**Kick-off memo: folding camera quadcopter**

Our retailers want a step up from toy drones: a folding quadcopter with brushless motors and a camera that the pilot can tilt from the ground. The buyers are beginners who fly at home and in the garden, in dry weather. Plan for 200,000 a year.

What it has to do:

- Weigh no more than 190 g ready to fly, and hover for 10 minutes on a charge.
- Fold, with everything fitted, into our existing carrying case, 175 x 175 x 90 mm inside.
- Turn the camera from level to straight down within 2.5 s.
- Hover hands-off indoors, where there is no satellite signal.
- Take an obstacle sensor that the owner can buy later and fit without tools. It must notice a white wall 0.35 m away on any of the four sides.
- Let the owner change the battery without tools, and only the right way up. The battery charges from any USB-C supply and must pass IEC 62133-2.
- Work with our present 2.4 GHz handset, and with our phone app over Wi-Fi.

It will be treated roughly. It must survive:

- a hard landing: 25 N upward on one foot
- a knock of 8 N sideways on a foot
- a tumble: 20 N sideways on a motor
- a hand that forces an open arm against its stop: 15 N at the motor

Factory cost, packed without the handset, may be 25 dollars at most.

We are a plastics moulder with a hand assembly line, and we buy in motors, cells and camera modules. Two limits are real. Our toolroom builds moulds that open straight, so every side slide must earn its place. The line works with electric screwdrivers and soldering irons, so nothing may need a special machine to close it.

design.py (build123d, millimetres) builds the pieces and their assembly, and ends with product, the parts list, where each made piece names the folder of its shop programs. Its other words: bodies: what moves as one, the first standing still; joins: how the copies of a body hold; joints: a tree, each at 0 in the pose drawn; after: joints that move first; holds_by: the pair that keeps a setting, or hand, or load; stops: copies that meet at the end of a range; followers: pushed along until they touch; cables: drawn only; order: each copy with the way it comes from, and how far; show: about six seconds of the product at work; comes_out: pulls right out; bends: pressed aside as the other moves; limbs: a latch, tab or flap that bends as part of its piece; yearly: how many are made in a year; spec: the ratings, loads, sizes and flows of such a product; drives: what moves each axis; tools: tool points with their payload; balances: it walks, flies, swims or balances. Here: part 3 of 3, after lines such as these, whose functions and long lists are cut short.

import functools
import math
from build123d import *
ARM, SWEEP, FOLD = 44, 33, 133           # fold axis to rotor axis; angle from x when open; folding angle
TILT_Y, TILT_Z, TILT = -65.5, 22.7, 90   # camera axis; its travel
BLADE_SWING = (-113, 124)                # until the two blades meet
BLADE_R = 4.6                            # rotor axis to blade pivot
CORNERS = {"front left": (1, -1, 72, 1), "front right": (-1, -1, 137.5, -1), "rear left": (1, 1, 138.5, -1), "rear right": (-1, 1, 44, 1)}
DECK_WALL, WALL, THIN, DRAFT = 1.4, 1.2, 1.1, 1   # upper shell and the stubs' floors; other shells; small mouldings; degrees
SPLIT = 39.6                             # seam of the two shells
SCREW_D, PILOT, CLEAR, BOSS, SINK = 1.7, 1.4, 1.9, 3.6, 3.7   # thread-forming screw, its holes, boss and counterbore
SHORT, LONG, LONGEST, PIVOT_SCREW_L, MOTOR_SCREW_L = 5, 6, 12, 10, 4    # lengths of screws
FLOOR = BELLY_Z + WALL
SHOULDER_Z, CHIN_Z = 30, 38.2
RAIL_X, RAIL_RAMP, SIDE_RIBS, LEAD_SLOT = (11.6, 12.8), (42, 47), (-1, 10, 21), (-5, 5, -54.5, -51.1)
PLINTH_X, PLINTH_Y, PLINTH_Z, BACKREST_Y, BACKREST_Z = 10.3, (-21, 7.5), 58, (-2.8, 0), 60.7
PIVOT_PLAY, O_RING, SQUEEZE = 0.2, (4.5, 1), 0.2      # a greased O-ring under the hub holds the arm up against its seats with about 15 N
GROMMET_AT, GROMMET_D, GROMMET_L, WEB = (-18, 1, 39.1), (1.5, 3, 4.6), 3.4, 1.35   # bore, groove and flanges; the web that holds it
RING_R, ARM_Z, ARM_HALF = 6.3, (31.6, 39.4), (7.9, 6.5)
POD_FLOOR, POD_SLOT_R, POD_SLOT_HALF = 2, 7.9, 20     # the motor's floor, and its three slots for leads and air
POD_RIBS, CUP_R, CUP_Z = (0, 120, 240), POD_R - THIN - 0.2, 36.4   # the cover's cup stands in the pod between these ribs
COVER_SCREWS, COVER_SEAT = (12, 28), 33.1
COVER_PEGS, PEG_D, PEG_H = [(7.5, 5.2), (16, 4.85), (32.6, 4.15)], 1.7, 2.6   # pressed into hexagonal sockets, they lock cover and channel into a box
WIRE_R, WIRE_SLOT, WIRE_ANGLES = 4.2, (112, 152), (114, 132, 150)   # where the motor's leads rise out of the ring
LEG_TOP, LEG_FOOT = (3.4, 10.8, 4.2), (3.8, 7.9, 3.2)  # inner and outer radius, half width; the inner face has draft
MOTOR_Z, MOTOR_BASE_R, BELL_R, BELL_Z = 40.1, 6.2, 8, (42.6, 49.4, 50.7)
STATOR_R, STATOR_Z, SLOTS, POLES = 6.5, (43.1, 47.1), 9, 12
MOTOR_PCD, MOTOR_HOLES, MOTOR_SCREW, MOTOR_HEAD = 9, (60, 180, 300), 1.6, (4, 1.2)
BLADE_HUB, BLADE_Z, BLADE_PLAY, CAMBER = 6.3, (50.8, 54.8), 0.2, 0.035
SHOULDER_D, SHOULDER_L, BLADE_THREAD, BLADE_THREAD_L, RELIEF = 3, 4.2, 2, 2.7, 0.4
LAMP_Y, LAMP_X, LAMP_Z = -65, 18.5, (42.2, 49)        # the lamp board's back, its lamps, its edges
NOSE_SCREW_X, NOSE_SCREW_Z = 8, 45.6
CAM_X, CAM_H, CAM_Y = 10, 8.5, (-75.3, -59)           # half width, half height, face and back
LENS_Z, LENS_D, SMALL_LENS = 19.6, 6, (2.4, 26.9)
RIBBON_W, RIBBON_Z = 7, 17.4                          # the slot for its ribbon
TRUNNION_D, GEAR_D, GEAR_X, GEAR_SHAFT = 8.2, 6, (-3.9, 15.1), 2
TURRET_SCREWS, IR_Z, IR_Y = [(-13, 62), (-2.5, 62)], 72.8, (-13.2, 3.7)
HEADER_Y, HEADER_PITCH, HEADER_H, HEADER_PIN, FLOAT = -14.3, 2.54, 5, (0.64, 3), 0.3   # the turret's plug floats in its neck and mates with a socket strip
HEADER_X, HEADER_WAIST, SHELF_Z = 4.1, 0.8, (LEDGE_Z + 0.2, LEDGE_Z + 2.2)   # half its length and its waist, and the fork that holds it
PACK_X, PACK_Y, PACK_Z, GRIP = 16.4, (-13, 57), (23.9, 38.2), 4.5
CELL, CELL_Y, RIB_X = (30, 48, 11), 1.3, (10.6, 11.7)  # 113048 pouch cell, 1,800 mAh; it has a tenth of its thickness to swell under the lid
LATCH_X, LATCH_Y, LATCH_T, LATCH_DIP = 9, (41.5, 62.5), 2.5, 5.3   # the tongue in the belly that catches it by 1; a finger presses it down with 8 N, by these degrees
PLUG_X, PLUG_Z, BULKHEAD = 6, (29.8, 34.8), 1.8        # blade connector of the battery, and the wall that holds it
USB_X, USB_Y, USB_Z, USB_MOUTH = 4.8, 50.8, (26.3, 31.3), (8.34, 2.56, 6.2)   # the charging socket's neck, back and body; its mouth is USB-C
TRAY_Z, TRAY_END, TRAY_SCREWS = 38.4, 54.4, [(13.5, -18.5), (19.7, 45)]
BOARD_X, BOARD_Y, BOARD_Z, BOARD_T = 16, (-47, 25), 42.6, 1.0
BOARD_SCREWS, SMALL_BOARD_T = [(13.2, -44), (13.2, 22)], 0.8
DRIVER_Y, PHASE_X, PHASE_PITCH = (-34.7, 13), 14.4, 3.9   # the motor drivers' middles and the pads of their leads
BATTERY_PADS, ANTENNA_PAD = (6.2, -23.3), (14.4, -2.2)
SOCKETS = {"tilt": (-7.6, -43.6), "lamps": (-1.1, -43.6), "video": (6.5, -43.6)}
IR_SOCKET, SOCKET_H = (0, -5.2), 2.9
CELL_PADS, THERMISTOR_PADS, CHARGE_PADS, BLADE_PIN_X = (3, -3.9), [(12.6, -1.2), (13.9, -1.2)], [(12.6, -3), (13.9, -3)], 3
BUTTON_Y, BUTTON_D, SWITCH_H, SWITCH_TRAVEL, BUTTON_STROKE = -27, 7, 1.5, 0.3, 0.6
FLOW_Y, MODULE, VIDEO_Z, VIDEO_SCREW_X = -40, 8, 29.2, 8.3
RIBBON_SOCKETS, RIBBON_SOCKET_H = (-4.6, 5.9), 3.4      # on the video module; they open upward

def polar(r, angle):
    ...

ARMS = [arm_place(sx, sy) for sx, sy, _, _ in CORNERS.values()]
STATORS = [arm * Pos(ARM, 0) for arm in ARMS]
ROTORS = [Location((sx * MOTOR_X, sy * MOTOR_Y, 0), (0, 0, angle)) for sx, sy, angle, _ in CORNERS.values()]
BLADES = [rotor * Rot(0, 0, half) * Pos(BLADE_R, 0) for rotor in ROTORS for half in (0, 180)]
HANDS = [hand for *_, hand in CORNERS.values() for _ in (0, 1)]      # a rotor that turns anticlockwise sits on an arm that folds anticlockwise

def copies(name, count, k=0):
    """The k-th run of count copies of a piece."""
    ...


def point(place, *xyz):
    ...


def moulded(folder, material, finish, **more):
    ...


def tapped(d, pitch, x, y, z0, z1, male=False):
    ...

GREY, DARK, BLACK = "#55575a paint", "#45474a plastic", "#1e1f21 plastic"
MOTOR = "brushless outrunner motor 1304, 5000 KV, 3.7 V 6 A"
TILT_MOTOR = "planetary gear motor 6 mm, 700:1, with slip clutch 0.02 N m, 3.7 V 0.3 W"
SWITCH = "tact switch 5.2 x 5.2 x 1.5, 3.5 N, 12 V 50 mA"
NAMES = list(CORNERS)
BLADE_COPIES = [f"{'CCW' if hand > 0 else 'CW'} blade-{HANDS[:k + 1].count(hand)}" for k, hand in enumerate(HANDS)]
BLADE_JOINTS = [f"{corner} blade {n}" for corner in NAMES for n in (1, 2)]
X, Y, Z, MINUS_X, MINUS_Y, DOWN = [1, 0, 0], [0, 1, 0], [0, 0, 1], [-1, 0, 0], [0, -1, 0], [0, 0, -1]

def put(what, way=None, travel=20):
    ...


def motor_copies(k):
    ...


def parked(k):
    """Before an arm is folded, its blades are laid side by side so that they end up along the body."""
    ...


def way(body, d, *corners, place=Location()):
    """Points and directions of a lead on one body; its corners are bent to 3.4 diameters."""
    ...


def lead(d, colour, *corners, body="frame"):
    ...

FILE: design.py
def motor_lead(k, n):
    """Down through the motor's floor, along the arm, up through its ring, across the stub in a free span that takes the fold, through the grommet,
    up past the board's edge and down into its pad."""
    sx, sy, _, hand = CORNERS[NAMES[k]]
    y, z, angle = 1.2 + 0.75 * n, CUP_Z - 0.8 * n, WIRE_ANGLES[n]
    start, drop = (ARM - math.sqrt(r ** 2 - y ** 2) for r in (MOTOR_BASE_R, POD_SLOT_R))
    in_arm = [(start, y, MOTOR_Z + 1.9), (drop, y, MOTOR_Z + 0.3), (drop, y, z), (COVER_PEGS[2][0], 1.7, z), (COVER_SCREWS[1] + 1, 2.6, z), (5.5, 2.6, z),
              (*polar(WIRE_R + 0.2, angle - 62), z), (*polar(WIRE_R, angle - 10 - 4 * n), z), (*polar(WIRE_R, angle + 5), SPLIT)]
    side, low = 0.9 * (1 - n), SPLIT + 0.55
    (gx, gy, gz), (dy, dz) = GROMMET_AT, polar(0.41, (30, 270, 150)[n])      # the three lie close in the grommet
    in_stub = [(-10, 2.2 * side, SPLIT + 1.3), (-11.9, 2.2 * side, SPLIT + 1.3), (gx + 3, gy + dy, gz + dz), (gx - 3.2, gy + dy, gz + dz),
               (gx - 6, side + (4 if sy > 0 else gy), low + dz - 0.2)]      # at the rear it passes the shell's screw
    pad = (sx * PHASE_X, DRIVER_Y[sy > 0] + (1 - n) * PHASE_PITCH)
    rise, high = ((pad[0], BOARD_Y[1] + 4.2 + 1.1 * n), BOARD_Z + 3.6 + 0.8 * n) if sy > 0 else ((pad[0] + sx * 5, pad[1]), BOARD_Z + 4)
    in_body = [point(ARMS[k], x, hand * y, z) for x, y, z in in_stub] + [(*rise, low), (*rise, high), (*pad, high), (*pad, BOARD_Z + BOARD_T)]
    return {"d": 0.7, "finish": f"{('red', 'black', 'white')[n]} plastic",
            "through": way(f"{NAMES[k]} arm", 0.7, *((x, hand * y, z) for x, y, z in in_arm), place=ARMS[k]) + way("frame", 0.7, *in_body)}


def into(socket, x):
    """The last of a lead's way: over a socket of the main board and down into its plug."""
    at, y = SOCKETS[socket]
    return (at + x, y, LOOM_Z), (at + x, y, BOARD_Z + BOARD_T + SOCKET_H)


LOOM_Z, SLOT_Y, CAP_Y = 49, sum(LEAD_SLOT[2:]) / 2, BOARD_Y[0] - 1.8      # leads over the board, through the chin, and up past the board's front edge
CONTACT_Z, TAB_Z, VIDEO_TOP, RIBBON_END = sum(PLUG_Z) / 2, PLUG_Z[0] + 5.2, VIDEO_Z + SMALL_BOARD_T, VIDEO_Z + SMALL_BOARD_T + RIBBON_SOCKET_H - 2
CELL_CORNER = [(14.2, 36.4), (14.85, 35.75)]      # the charging leads run along the cell's upper edge, where it doesn't swell
# each ribbon has a loop, so that it is plugged in from above before the video module is screwed down
CAMERA_RIBBON = [(SLOT_Y - 1.2, CHIN_Z - 2), (SLOT_Y - 1.2, SPLIT + 0.8), (LAMP_Y + 4, SPLIT + 0.8), (LAMP_Y + 4, SPLIT + 2.6), (CAP_Y - 2, SPLIT + 2.6),
                 (FLOW_Y + RIBBON_SOCKETS[0], SPLIT + 0.8), (FLOW_Y + RIBBON_SOCKETS[0], RIBBON_END)]
FLOW_RIBBON = [(FLOW_Y + MODULE / 2, VIDEO_Z - 1.5), (BUTTON_Y - 3.2, VIDEO_Z - 1.5), (BUTTON_Y - 3.2, TRAY_Z - 1), (FLOW_Y + RIBBON_SOCKETS[1], TRAY_Z - 1),
               (FLOW_Y + RIBBON_SOCKETS[1], RIBBON_END)]

# Supply rails
#   VBAT  3.7 V from the cell (15C, 27 A) through its 30 A fuse and protection and the blade socket and plug, 20 AWG: 10 A in hover, 22.5 A at most.
#         The flight processor reads it at a shunt and holds it to that; the pack's protection opens only for a short, at 36 A or more.
#         It feeds the four motor drivers and the tilt bridge, which sleep while the craft is off; a resistor holds each gate off.
#   +3V0  3.0 V, 0.3 A from the main board's regulator, which the power button starts and the processor holds on or drops.
#         It feeds the processor, the inertial sensor, the barometer, the current amplifier, the receiver and the infrared board.
#   VSW   VBAT through a MOSFET that comes on with the regulator, 0.4 A. It feeds the video module and the lamps.
#   VBUS  5 V, 1 A from the USB-C socket in the battery's tail, two leads, for its step-down charger.
# Loads and sensors
#   four motors, 5.5 A at most: a three-phase driver each on the main board, three 28 AWG leads; back EMF gives the position, and there are no brakes
#     each driver caps its duty by the back EMF and cuts a stalled motor; at the budgeted 165 g they hover at 6,900 rpm and 0.005 N m for about 11 minutes
#     flat out, with the cell's sag, they lift 1.9 times that weight on a full cell, 1.7 times at 3.7 V and 1.5 times at 3.5 V
#   tilt motor, 0.1 A: H-bridge on the main board, two leads to the socket "tilt"; it has no encoder, and its clutch slips at the stops
#   lamp board, 0.1 A: low-side switch and status output, three leads to the socket "lamps"
#   infrared board, 0.03 A: data input, three leads to the turret's plug, which mates as the turret clicks in
#   video module, 0.25 A: serial port, four leads to the socket "video"; the camera and the flow camera reach it by a ribbon each
#   the cell's thermistor: the charger's input, two leads
#   power button: soldered under the main board, it carries 0.1 mA; the handset's stop command comes by the receiver's antenna and cuts all four drivers
# The motors' and the battery's leads are told apart by colour and soldered from above, with a loop, once the board is screwed down.
CABLES = [
    *(motor_lead(k, n) for k in range(4) for n in range(3)),
    *(lead(1.5, colour, (s * CELL_PADS[0], CELL_Y, TAB_Z), (s * CELL_PADS[0], CELL_PADS[1], TAB_Z), (s * CELL_PADS[0], CELL_PADS[1], PLUG_Z[0]), body="battery")
      for s, colour in ((1, "red"), (-1, "black"))),
    *(lead(0.6, colour, (USB_X + 0.8, back, sum(USB_Z) / 2), (x, back, sum(USB_Z) / 2), (x, back, z), (x, pad[1], z), (*pad, PLUG_Z[0]), body="battery")
      for pad, (x, z), back, colour in zip(CHARGE_PADS, CELL_CORNER, (USB_Y + 3.6, USB_Y + 2.2), ("black", "red"))),
    *(lead(1.5, colour, *((s * x, BATTERY_PADS[1] if k else PACK_Y[0] - 4, z) for k, (x, z) in enumerate(
        [(BLADE_PIN_X, CONTACT_Z), (BLADE_PIN_X, CONTACT_Z), (BOARD_X + 1.6, CONTACT_Z), (BOARD_X + 1.6, LOOM_Z + 0.5), (BATTERY_PADS[0], LOOM_Z + 0.5),
         (BATTERY_PADS[0], BOARD_Z + BOARD_T)]))) for s, colour in ((1, "red"), (-1, "black"))),
    *(lead(0.4, "white", (x, CELL_Y, CONTACT_Z), (x, y, CONTACT_Z), (x, y, PLUG_Z[0]), body="battery") for x, y in THERMISTOR_PADS),
    *(lead(0.5, colour, (x, LAMP_Y + SOCKET_H, NOSE_SCREW_Z), (x, SLOT_Y, NOSE_SCREW_Z), (SOCKETS["lamps"][0] + x, CAP_Y, LOOM_Z), *into("lamps", x))
      for x, colour in ((1, "red"), (0, "black"), (-1, "white"))),
    *(lead(0.5, colour, (x, IR_SOCKET[1], IR_Z - SOCKET_H), (x, IR_SOCKET[1], PLINTH_Z + 0.8), (x * HEADER_PITCH, HEADER_Y, PLINTH_Z + 0.8),
           (x * HEADER_PITCH, HEADER_Y, SHELF_Z[1] + 1))
      for x, colour in ((1, "red"), (0, "black"), (-1, "white"))),
    *(lead(0.5, colour, (at, FLOW_Y - 5, VIDEO_TOP), (at, FLOW_Y - 5, SPLIT + 1.3), (at, CAP_Y, SPLIT + 1.3), (at, CAP_Y, LOOM_Z), *into("video", x))
      for x, colour in ((1.5, "red"), (0.5, "black"), (-0.5, "white"), (-1.5, "yellow")) for at in [SOCKETS["video"][0] + x]),
    *(lead(0.4, colour, (GEAR_X[1] + 0.22, TILT_Y, TILT_Z + x / 2), (GEAR_X[1] + 0.22, TILT_Y + 6, TILT_Z + x / 2), (13 - x, SLOT_Y + x, TILT_Z + x / 2),
           (13 - x, SLOT_Y + x, CHIN_Z - 3.5),
           (-4 + x / 2, SLOT_Y + x, CHIN_Z - 3.5), (-4 + x / 2, SLOT_Y + x, SPLIT + 3), (SOCKETS["tilt"][0] + x, CAP_Y, LOOM_Z), *into("tilt", x))
      for x, colour in ((0.5, "red"), (-0.5, "blue"))),
    {"d": 0.2, "finish": "#b8762a plastic", "through": way("camera", 0.2, (0, CAM_Y[0] + THIN + VIDEO_Z - FLOOR, RIBBON_Z), (0, CAM_Y[1] + 0.3, RIBBON_Z))
        + way("frame", 0.2, *((0, y, z) for y, z in CAMERA_RIBBON))},
    lead(0.2, "#b8762a", *((0, y, z) for y, z in FLOW_RIBBON)),
    # the receiver's quarter-wave antenna: its free end hangs in the shoulder, away from the board's copper
    lead(0.6, "grey", (*ANTENNA_PAD, BOARD_Z + BOARD_T), (*ANTENNA_PAD, BOARD_Z + 4), (BOARD_X - 1, -10, BOARD_Z + 4), (23, -19, BOARD_Z + 4), (23, -19, 36)),
]
FOOT = point(STATORS[0], sum(LEG_FOOT[:2]) / 2, 0, 0)

product = {
    "name": "Folding brushless camera quadcopter",
    "yearly": 200000,
    "balances": True,
    "pieces": {
        "Lower shell": moulded("lower_shell", "ABS", DARK), "Upper shell": moulded("upper_shell", "ABS", GREY), "Nose cap": moulded("nose_cap", "ABS", GREY),
        "Left headlight lens": moulded("left_lens", "PC", "#f4f6f8 plastic"), "Right headlight lens": moulded("right_lens", "PC", "#f4f6f8 plastic"),
        "Light pipe": moulded("light_pipe", "PC", "clear"), "Tray": moulded("tray", "ABS", DARK), "Power button": moulded("button", "ABS", BLACK),
        "Detent": moulded("detent", "acetal (POM)", "white plastic", flexible=True),
        "Arm": moulded("arm", "ABS", DARK), "Arm cover": moulded("arm_cover", "ABS", DARK),
        # plain nylon, as filled nylon won't run into the blades' edges
        "CCW blade": moulded("ccw_blade", "PA6", "#5c5e61 plastic"), "CW blade": moulded("cw_blade", "PA6", "#5c5e61 plastic"),
        "Blade screw": {"folder": "blade_screw", "material": "bolt steel 23MnB4", "finish": "blackened steel",
                        "threads": [tapped(BLADE_THREAD, 0.4, 0, 0, -RELIEF, -BLADE_THREAD_L, True)]},
        "Left cheek": moulded("left_cheek", "ABS", BLACK), "Right cheek": moulded("right_cheek", "ABS", BLACK),
        "Camera front": moulded("camera_front", "ABS", BLACK), "Camera back": moulded("camera_back", "ABS", BLACK),
        "Camera face": moulded("camera_face", "acrylic", "black plastic"),
        "Turret shell": moulded("turret_shell", "ABS", DARK), "Turret lid": moulded("turret_lid", "ABS", DARK),
        "Turret bezel": moulded("turret_bezel", "ABS", DARK),
        "Turret window": moulded("turret_window", "PC", "#2a2b2e plastic"), "Turret lens": moulded("turret_lens", "PC", "#232a45 plastic"),
        "Battery case": moulded("battery_case", "ABS", DARK), "Battery lid": moulded("battery_lid", "ABS", DARK),
        **{name: {"folder": name.lower().replace(" ", "_"), "material": "FR4"} for name in ("Main board", "Lamp board", "Infrared board", "Battery board")},
        "Motor stator": {"bought": MOTOR, "material": "steel", "finish": "blackened steel", "grams": 2.9,
                         "threads": [tapped(MOTOR_SCREW, 0.35, *polar(MOTOR_PCD / 2, a), MOTOR_Z, MOTOR_Z + 2.2) for a in MOTOR_HOLES]},
        "Motor winding": {"bought": MOTOR, "material": "copper", "finish": "copper", "grams": 1.2},
        "Motor bearing": {"bought": MOTOR, "material": "steel", "finish": "steel", "grams": 0.12},
        "Motor bell": {"bought": MOTOR, "material": "aluminium", "finish": "aluminium", "grams": 1.9,
                       "threads": [tapped(BLADE_THREAD, 0.4, x, 0, BELL_Z[2] - RELIEF, BELL_Z[2] - BLADE_THREAD_L - 0.1) for x in (BLADE_R, -BLADE_R)]},
        "Motor magnets": {"bought": MOTOR, "material": "steel", "finish": "nickel", "grams": 1},
        "Tilt motor": {"bought": TILT_MOTOR, "material": "steel", "finish": "steel", "grams": 1.3},
        "Tilt shaft": {"bought": TILT_MOTOR, "material": "acetal (POM)", "finish": "black plastic", "grams": 0.05},
        "Camera module": {"bought": "720p camera module 8 x 8 with ribbon, 2.8 V 0.2 W", "finish": "#232a45 plastic", "grams": 0.6},
        "Flow camera": {"bought": "optical flow camera module 8 x 8 with ribbon, 2.8 V 0.1 W", "finish": "black plastic", "grams": 0.5},
        "Video module": {"bought": "Wi-Fi video module 2.4 GHz for two cameras, with printed antenna, 3.7 V 0.9 W", "finish": "#1d4f91 plastic", "grams": 1.8},
        "Power switch": {"bought": SWITCH, "finish": "steel", "grams": 0.09}, "Switch plunger": {"bought": SWITCH, "finish": "brass", "grams": 0.01},
        "Cell": {"bought": "lithium polymer cell 113048, 3.7 V 1800 mAh 15C, with 68k thermistor", "finish": "aluminium", "grams": 32},
        "Battery socket": {"bought": "battery blade socket, 2 poles 25 A", "finish": "black plastic", "grams": 0.8},
        "Charging socket": {"bought": "USB-C panel socket with two leads and CC resistors, 5 V 3 A", "finish": "black plastic", "grams": 0.6},
        "Lead grommet": {"bought": "slit silicone grommet, bore 1.5, for a 3 mm hole", "material": "silicone", "finish": "black rubber", "grams": 0.04},
        "Battery plug": {"bought": "battery blade plug, 2 poles 25 A", "finish": "black plastic", "grams": 0.8},
        "Turret socket": {"bought": "socket strip 1 x 3, 2.54 mm, 5 mm high, 3 A", "finish": "black plastic", "grams": 0.15},
        "Turret plug": {"bought": "panel plug 1 x 3, 2.54 mm, with leads, 3 A", "finish": "black plastic", "grams": 0.3},
        "Pivot ring": {"bought": f"ORING {O_RING[0]}x{O_RING[1]}"},
        **{name: {"bought": f"TAPPING {SCREW_D}x{SHORT}"} for name in ("Tray screw", "Board screw", "Video screw", "Cover screw")},
        **{name: {"bought": f"TAPPING {SCREW_D}x{LONG}"} for name in ("Nose screw", "Shell screw", "Cheek screw", "Turret screw")},
        "Camera screw": {"bought": f"TAPPING {SCREW_D}x{LONGEST}"}, "Pivot screw": {"bought": f"TAPPING {SCREW_D}x{PIVOT_SCREW_L}"},
        # a dry nylon patch locks it, as liquid thread lock would craze the ABS floor
        "Motor screw": {"bought": f"wafer-head screw M{MOTOR_SCREW}x{MOTOR_SCREW_L} with nylon patch", "material": "steel", "finish": "blackened steel",
                        "threads": [tapped(MOTOR_SCREW, 0.35, 0, 0, 0, -MOTOR_SCREW_L, True)]},
    },
    "bodies": {
        "frame": ["Lower shell-1"],
        **{f"{corner} arm": [f"Arm-{k + 1}", f"Arm cover-{k + 1}", f"Motor stator-{k + 1}", f"Motor winding-{k + 1}", *copies("Motor bearing", 2, k),
                             *copies("Cover screw", 2, k), *copies("Motor screw", 3, k)] for k, corner in enumerate(NAMES)},
        **{f"{corner} rotor": [f"Motor bell-{k + 1}", f"Motor magnets-{k + 1}", *copies("Blade screw", 2, k)] for k, corner in enumerate(NAMES)},
        **{name: [copy] for name, copy in zip(BLADE_JOINTS, BLADE_COPIES)},
        "camera": ["Camera front-1", "Camera back-1", "Camera face-1", "Camera module-1", "Tilt shaft-1", *copies("Camera screw", 2)],
        "battery": ["Battery case-1", "Battery lid-1", "Cell-1", "Battery board-1", "Battery socket-1", "Charging socket-1"],
        "button": ["Power button-1"], "plunger": ["Switch plunger-1"],
    },
    "joins": [
        ["Left headlight lens-1", "Nose cap-1", "glue"], ["Right headlight lens-1", "Nose cap-1", "glue"], ["Light pipe-1", "Nose cap-1", "glue"],
        ["Power switch-1", "Main board-1", "solder"], ["Tilt motor-1", "Left cheek-1", "glue"], ["Camera face-1", "Camera front-1", "glue"],
        ["Camera module-1", "Camera front-1", "glue"],
        ["Turret bezel-1", "Turret shell-1", "glue"], ["Turret window-1", "Turret bezel-1", "glue"], ["Turret shell-1", "Upper shell-1", "snap"],
        ["Turret lid-1", "Upper shell-1", "snap"], ["Turret lens-1", "Turret bezel-1", "glue"], ["Turret socket-1", "Main board-1", "solder"],
        ["Infrared board-1", "Turret shell-1", "glue"],      # a bead of black silicone all round its edge keeps the emitters' light from the receivers
        ["Battery lid-1", "Battery case-1", "glue"], ["Battery socket-1", "Battery board-1", "solder"],
        ["Cell-1", "Battery case-1", "glue"],      # two strips of double-sided tape
        # thread lock of medium strength, which a driver undoes
        *([screw, f"Motor bell-{k + 1}", "glue"] for k in range(4) for screw in copies("Blade screw", 2, k)),
        *([cover, arm, "press"] for cover, arm in zip(copies("Arm cover", 4), copies("Arm", 4))),
        *([detent, "Lower shell-1", "press"] for detent in copies("Detent", 4)),
    ],
    "joints": [
        *({"name": f"{corner} fold", "type": "hinge", "on": "frame", "moves": f"{corner} arm", "at": point(ARMS[k], 0, 0, ARM_Z[0]),
           "axis": [0, 0, HANDS[2 * k]], "range": [0, FOLD],
           "after": parked(k), "holds_by": [f"Detent-{k + 1}", f"Arm-{k + 1}"]} for k, corner in enumerate(NAMES)),
        *({"name": f"{corner} rotor", "type": "hinge", "on": f"{corner} arm", "moves": f"{corner} rotor", "at": point(ROTORS[k], 0, 0, STATOR_Z[0]), "axis": Z}
          for k, corner in enumerate(NAMES)),
        *({"name": name, "type": "hinge", "on": f"{NAMES[k // 2]} rotor", "moves": name, "at": point(BLADES[k], 0, 0, sum(BLADE_Z) / 2), "axis": Z,
           "range": sorted(HANDS[k] * end for end in BLADE_SWING)} for k, name in enumerate(BLADE_JOINTS)),
        {"name": "camera tilt", "type": "hinge", "on": "frame", "moves": "camera", "at": [0, TILT_Y, TILT_Z], "axis": X, "range": [0, TILT]},
        {"name": "battery", "type": "slide", "on": "frame", "moves": "battery", "at": [0, sum(PACK_Y) / 2, sum(PACK_Z) / 2], "axis": Y, "range": [0, 70],
         "comes_out": True,
         "after": {"battery latch": LATCH_DIP}, "holds_by": ["Battery case-1", "Lower shell-1"]},
        {"name": "button", "type": "slide", "on": "frame", "moves": "button", "at": [0, BUTTON_Y, FLOOR], "axis": Z, "range": [0, BUTTON_STROKE]},
        {"name": "switch", "type": "slide", "on": "frame", "moves": "plunger", "at": [0, BUTTON_Y, BOARD_Z - 1], "axis": Z, "range": [0, SWITCH_TRAVEL]},
    ],
    "limbs": [{"name": "battery latch", "of": "Lower shell-1",
               "box": [[-LATCH_X - 0.5, LATCH_Y[0], FLOOR - LATCH_T - 0.5], [LATCH_X + 0.5, LATCH_Y[1] + 0.5, FLOOR + 0.1]],
               "at": [0, LATCH_Y[0], FLOOR - LATCH_T / 2], "axis": MINUS_X, "range": [0, LATCH_DIP]}],
    "followers": [{"joint": "switch", "between": ["Switch plunger-1", "Power button-1"], "toward": -1}],
    "stops": [
        *({"joint": f"{corner} fold", "at": at, "between": [f"Arm-{k + 1}", "Lower shell-1"]} for k, corner in enumerate(NAMES) for at in (0, FOLD)),
        {"joint": "camera tilt", "at": 0, "between": ["Camera front-1", "Left cheek-1"]},
        {"joint": "camera tilt", "at": TILT, "between": ["Camera back-1", "Left cheek-1"]},
        {"joint": "battery", "at": 0, "between": ["Battery case-1", "Lower shell-1"]},
        {"joint": "button", "at": 0, "between": ["Power button-1", "Lower shell-1"]},
        {"joint": "button", "at": BUTTON_STROKE, "between": ["Power button-1", "Power switch-1"]},
    ],
    "bends": [[f"Detent-{k + 1}", f"Arm-{k + 1}"] for k in range(4)],
    "drives": [
        *({"joint": f"{corner} rotor", "by": [f"Motor stator-{k + 1}", f"Motor bell-{k + 1}"], "rated": 0.006, "peak": 0.01, "speed": 58000}
          for k, corner in enumerate(NAMES)),
        {"joint": "camera tilt", "by": ["Tilt motor-1", "Tilt shaft-1"], "rated": 0.01, "peak": 0.02, "speed": 45},
    ],
    "tools": [{"on": "Camera front-1", "at": [0, CAM_Y[0], LENS_Z], "payload_kg": 0}],
    "cables": CABLES,
    "order": [
        put("Lower shell-1"),
        {"group": "camera", "steps": [put("Camera front-1"), put("Camera face-1", MINUS_Y), put("Camera module-1", Y), put(["Tilt motor-1", "Tilt shaft-1"], Y),
                                      put("Camera back-1", Y),
                                      put(copies("Camera screw", 2), Y), put("Left cheek-1", X, 30), put("Right cheek-1", MINUS_X, 30)]},
        put("@camera", DOWN, 30), put(copies("Cheek screw", 2), DOWN, 30),
        put("Flow camera-1", Z, 30), put("Video module-1", Z, 30), put(copies("Video screw", 2), Z, 30), put("Power button-1", Z, 30),
        put("Battery plug-1", Z, 30),
        {"group": "nose", "steps": [put("Nose cap-1"), put(["Left headlight lens-1", "Right headlight lens-1"], MINUS_Y), put("Light pipe-1", Y, 30),
                                    put("Lamp board-1", Y)]},
        put("@nose", MINUS_Y, 30), put(copies("Nose screw", 2), Y, 10),
        put("Tray-1", Z), put(copies("Tray screw", 4), Z), put(copies("Detent", 4) + copies("Pivot ring", 4), Z),
        *(step for k, corner in enumerate(NAMES) for step in (
            {"group": corner, "steps": [put(f"Arm-{k + 1}"), put(motor_copies(k), Z), put(copies("Motor screw", 3, k), DOWN), put(f"Arm cover-{k + 1}", DOWN),
                                        put(copies("Cover screw", 2, k), DOWN)]},
            put(f"@{corner}", Z, 60))),
        put(copies("Lead grommet", 4), Z),
        {"group": "board", "steps": [put("Main board-1"), put(["Power switch-1", "Switch plunger-1"], DOWN, 10), put("Turret socket-1", Z, 10)]},
        put("@board", Z), put(copies("Board screw", 4), Z),
        put("Upper shell-1", Z, 40), put(copies("Pivot screw", 4) + copies("Shell screw", 4), DOWN),
        put(BLADE_COPIES, Z), put(copies("Blade screw", 8), Z),
        {"group": "turret", "steps": [put("Turret shell-1"), put(["Infrared board-1", "Turret plug-1"], MINUS_X, 25), put("Turret lid-1", MINUS_X),
                                      put(copies("Turret screw", 2), MINUS_X), put("Turret bezel-1", MINUS_Y),
                                      put(["Turret window-1", "Turret lens-1"], MINUS_Y)]},
        put("@turret", Z),
        {"group": "battery", "steps": [put("Battery case-1"), put("Battery board-1", Z), put("Battery socket-1", Z), put("Charging socket-1", Z),
                                       put("Cell-1", Z),
                                       put("Battery lid-1", Z)]},
        put("@battery", Y, 80),
    ],
    "show": [
        {"light": True, "seconds": 0.4},
        {"move": {f"{corner} rotor": HANDS[2 * k] * 720 for k, corner in enumerate(NAMES)}, "seconds": 1.3, "steady": True},
        {"move": {**{f"{corner} rotor": HANDS[2 * k] * 2160 for k, corner in enumerate(NAMES)}, "camera tilt": TILT}, "seconds": 2, "steady": True},
        {"move": {**{joint: value + 2520 * HANDS[2 * k] * joint.endswith("rotor") for k in range(4) for joint, value in parked(k).items()},
                  "camera tilt": TILT / 2}, "seconds": 1.5},
        {"move": {**{f"{corner} fold": FOLD for corner in NAMES}, "camera tilt": 0}, "seconds": 1.5},
    ],
    "spec": {"grams": 165, "volts": 3.7, "watts": 30, "run_hours": 0.17,
             # a hard landing and a knock on a foot, a rotor's full thrust, a knock on a motor in a tumble, and a hand that opens an arm against its stop
             "loads": [{"on": "Arm cover-1", "newtons": 25, "way": Z, "at": FOOT}, {"on": "Arm cover-1", "newtons": 8, "way": MINUS_X, "at": FOOT},
                       {"on": "Motor stator-1", "newtons": 1.1, "way": Z, "at": point(STATORS[0], 0, 0, MOTOR_Z)},
                       {"on": "Motor bell-1", "newtons": 20, "way": MINUS_X, "at": point(STATORS[0], 0, 0, BELL_Z[2])},
                       {"joint": "front left fold", "newtons": 15}]},
}
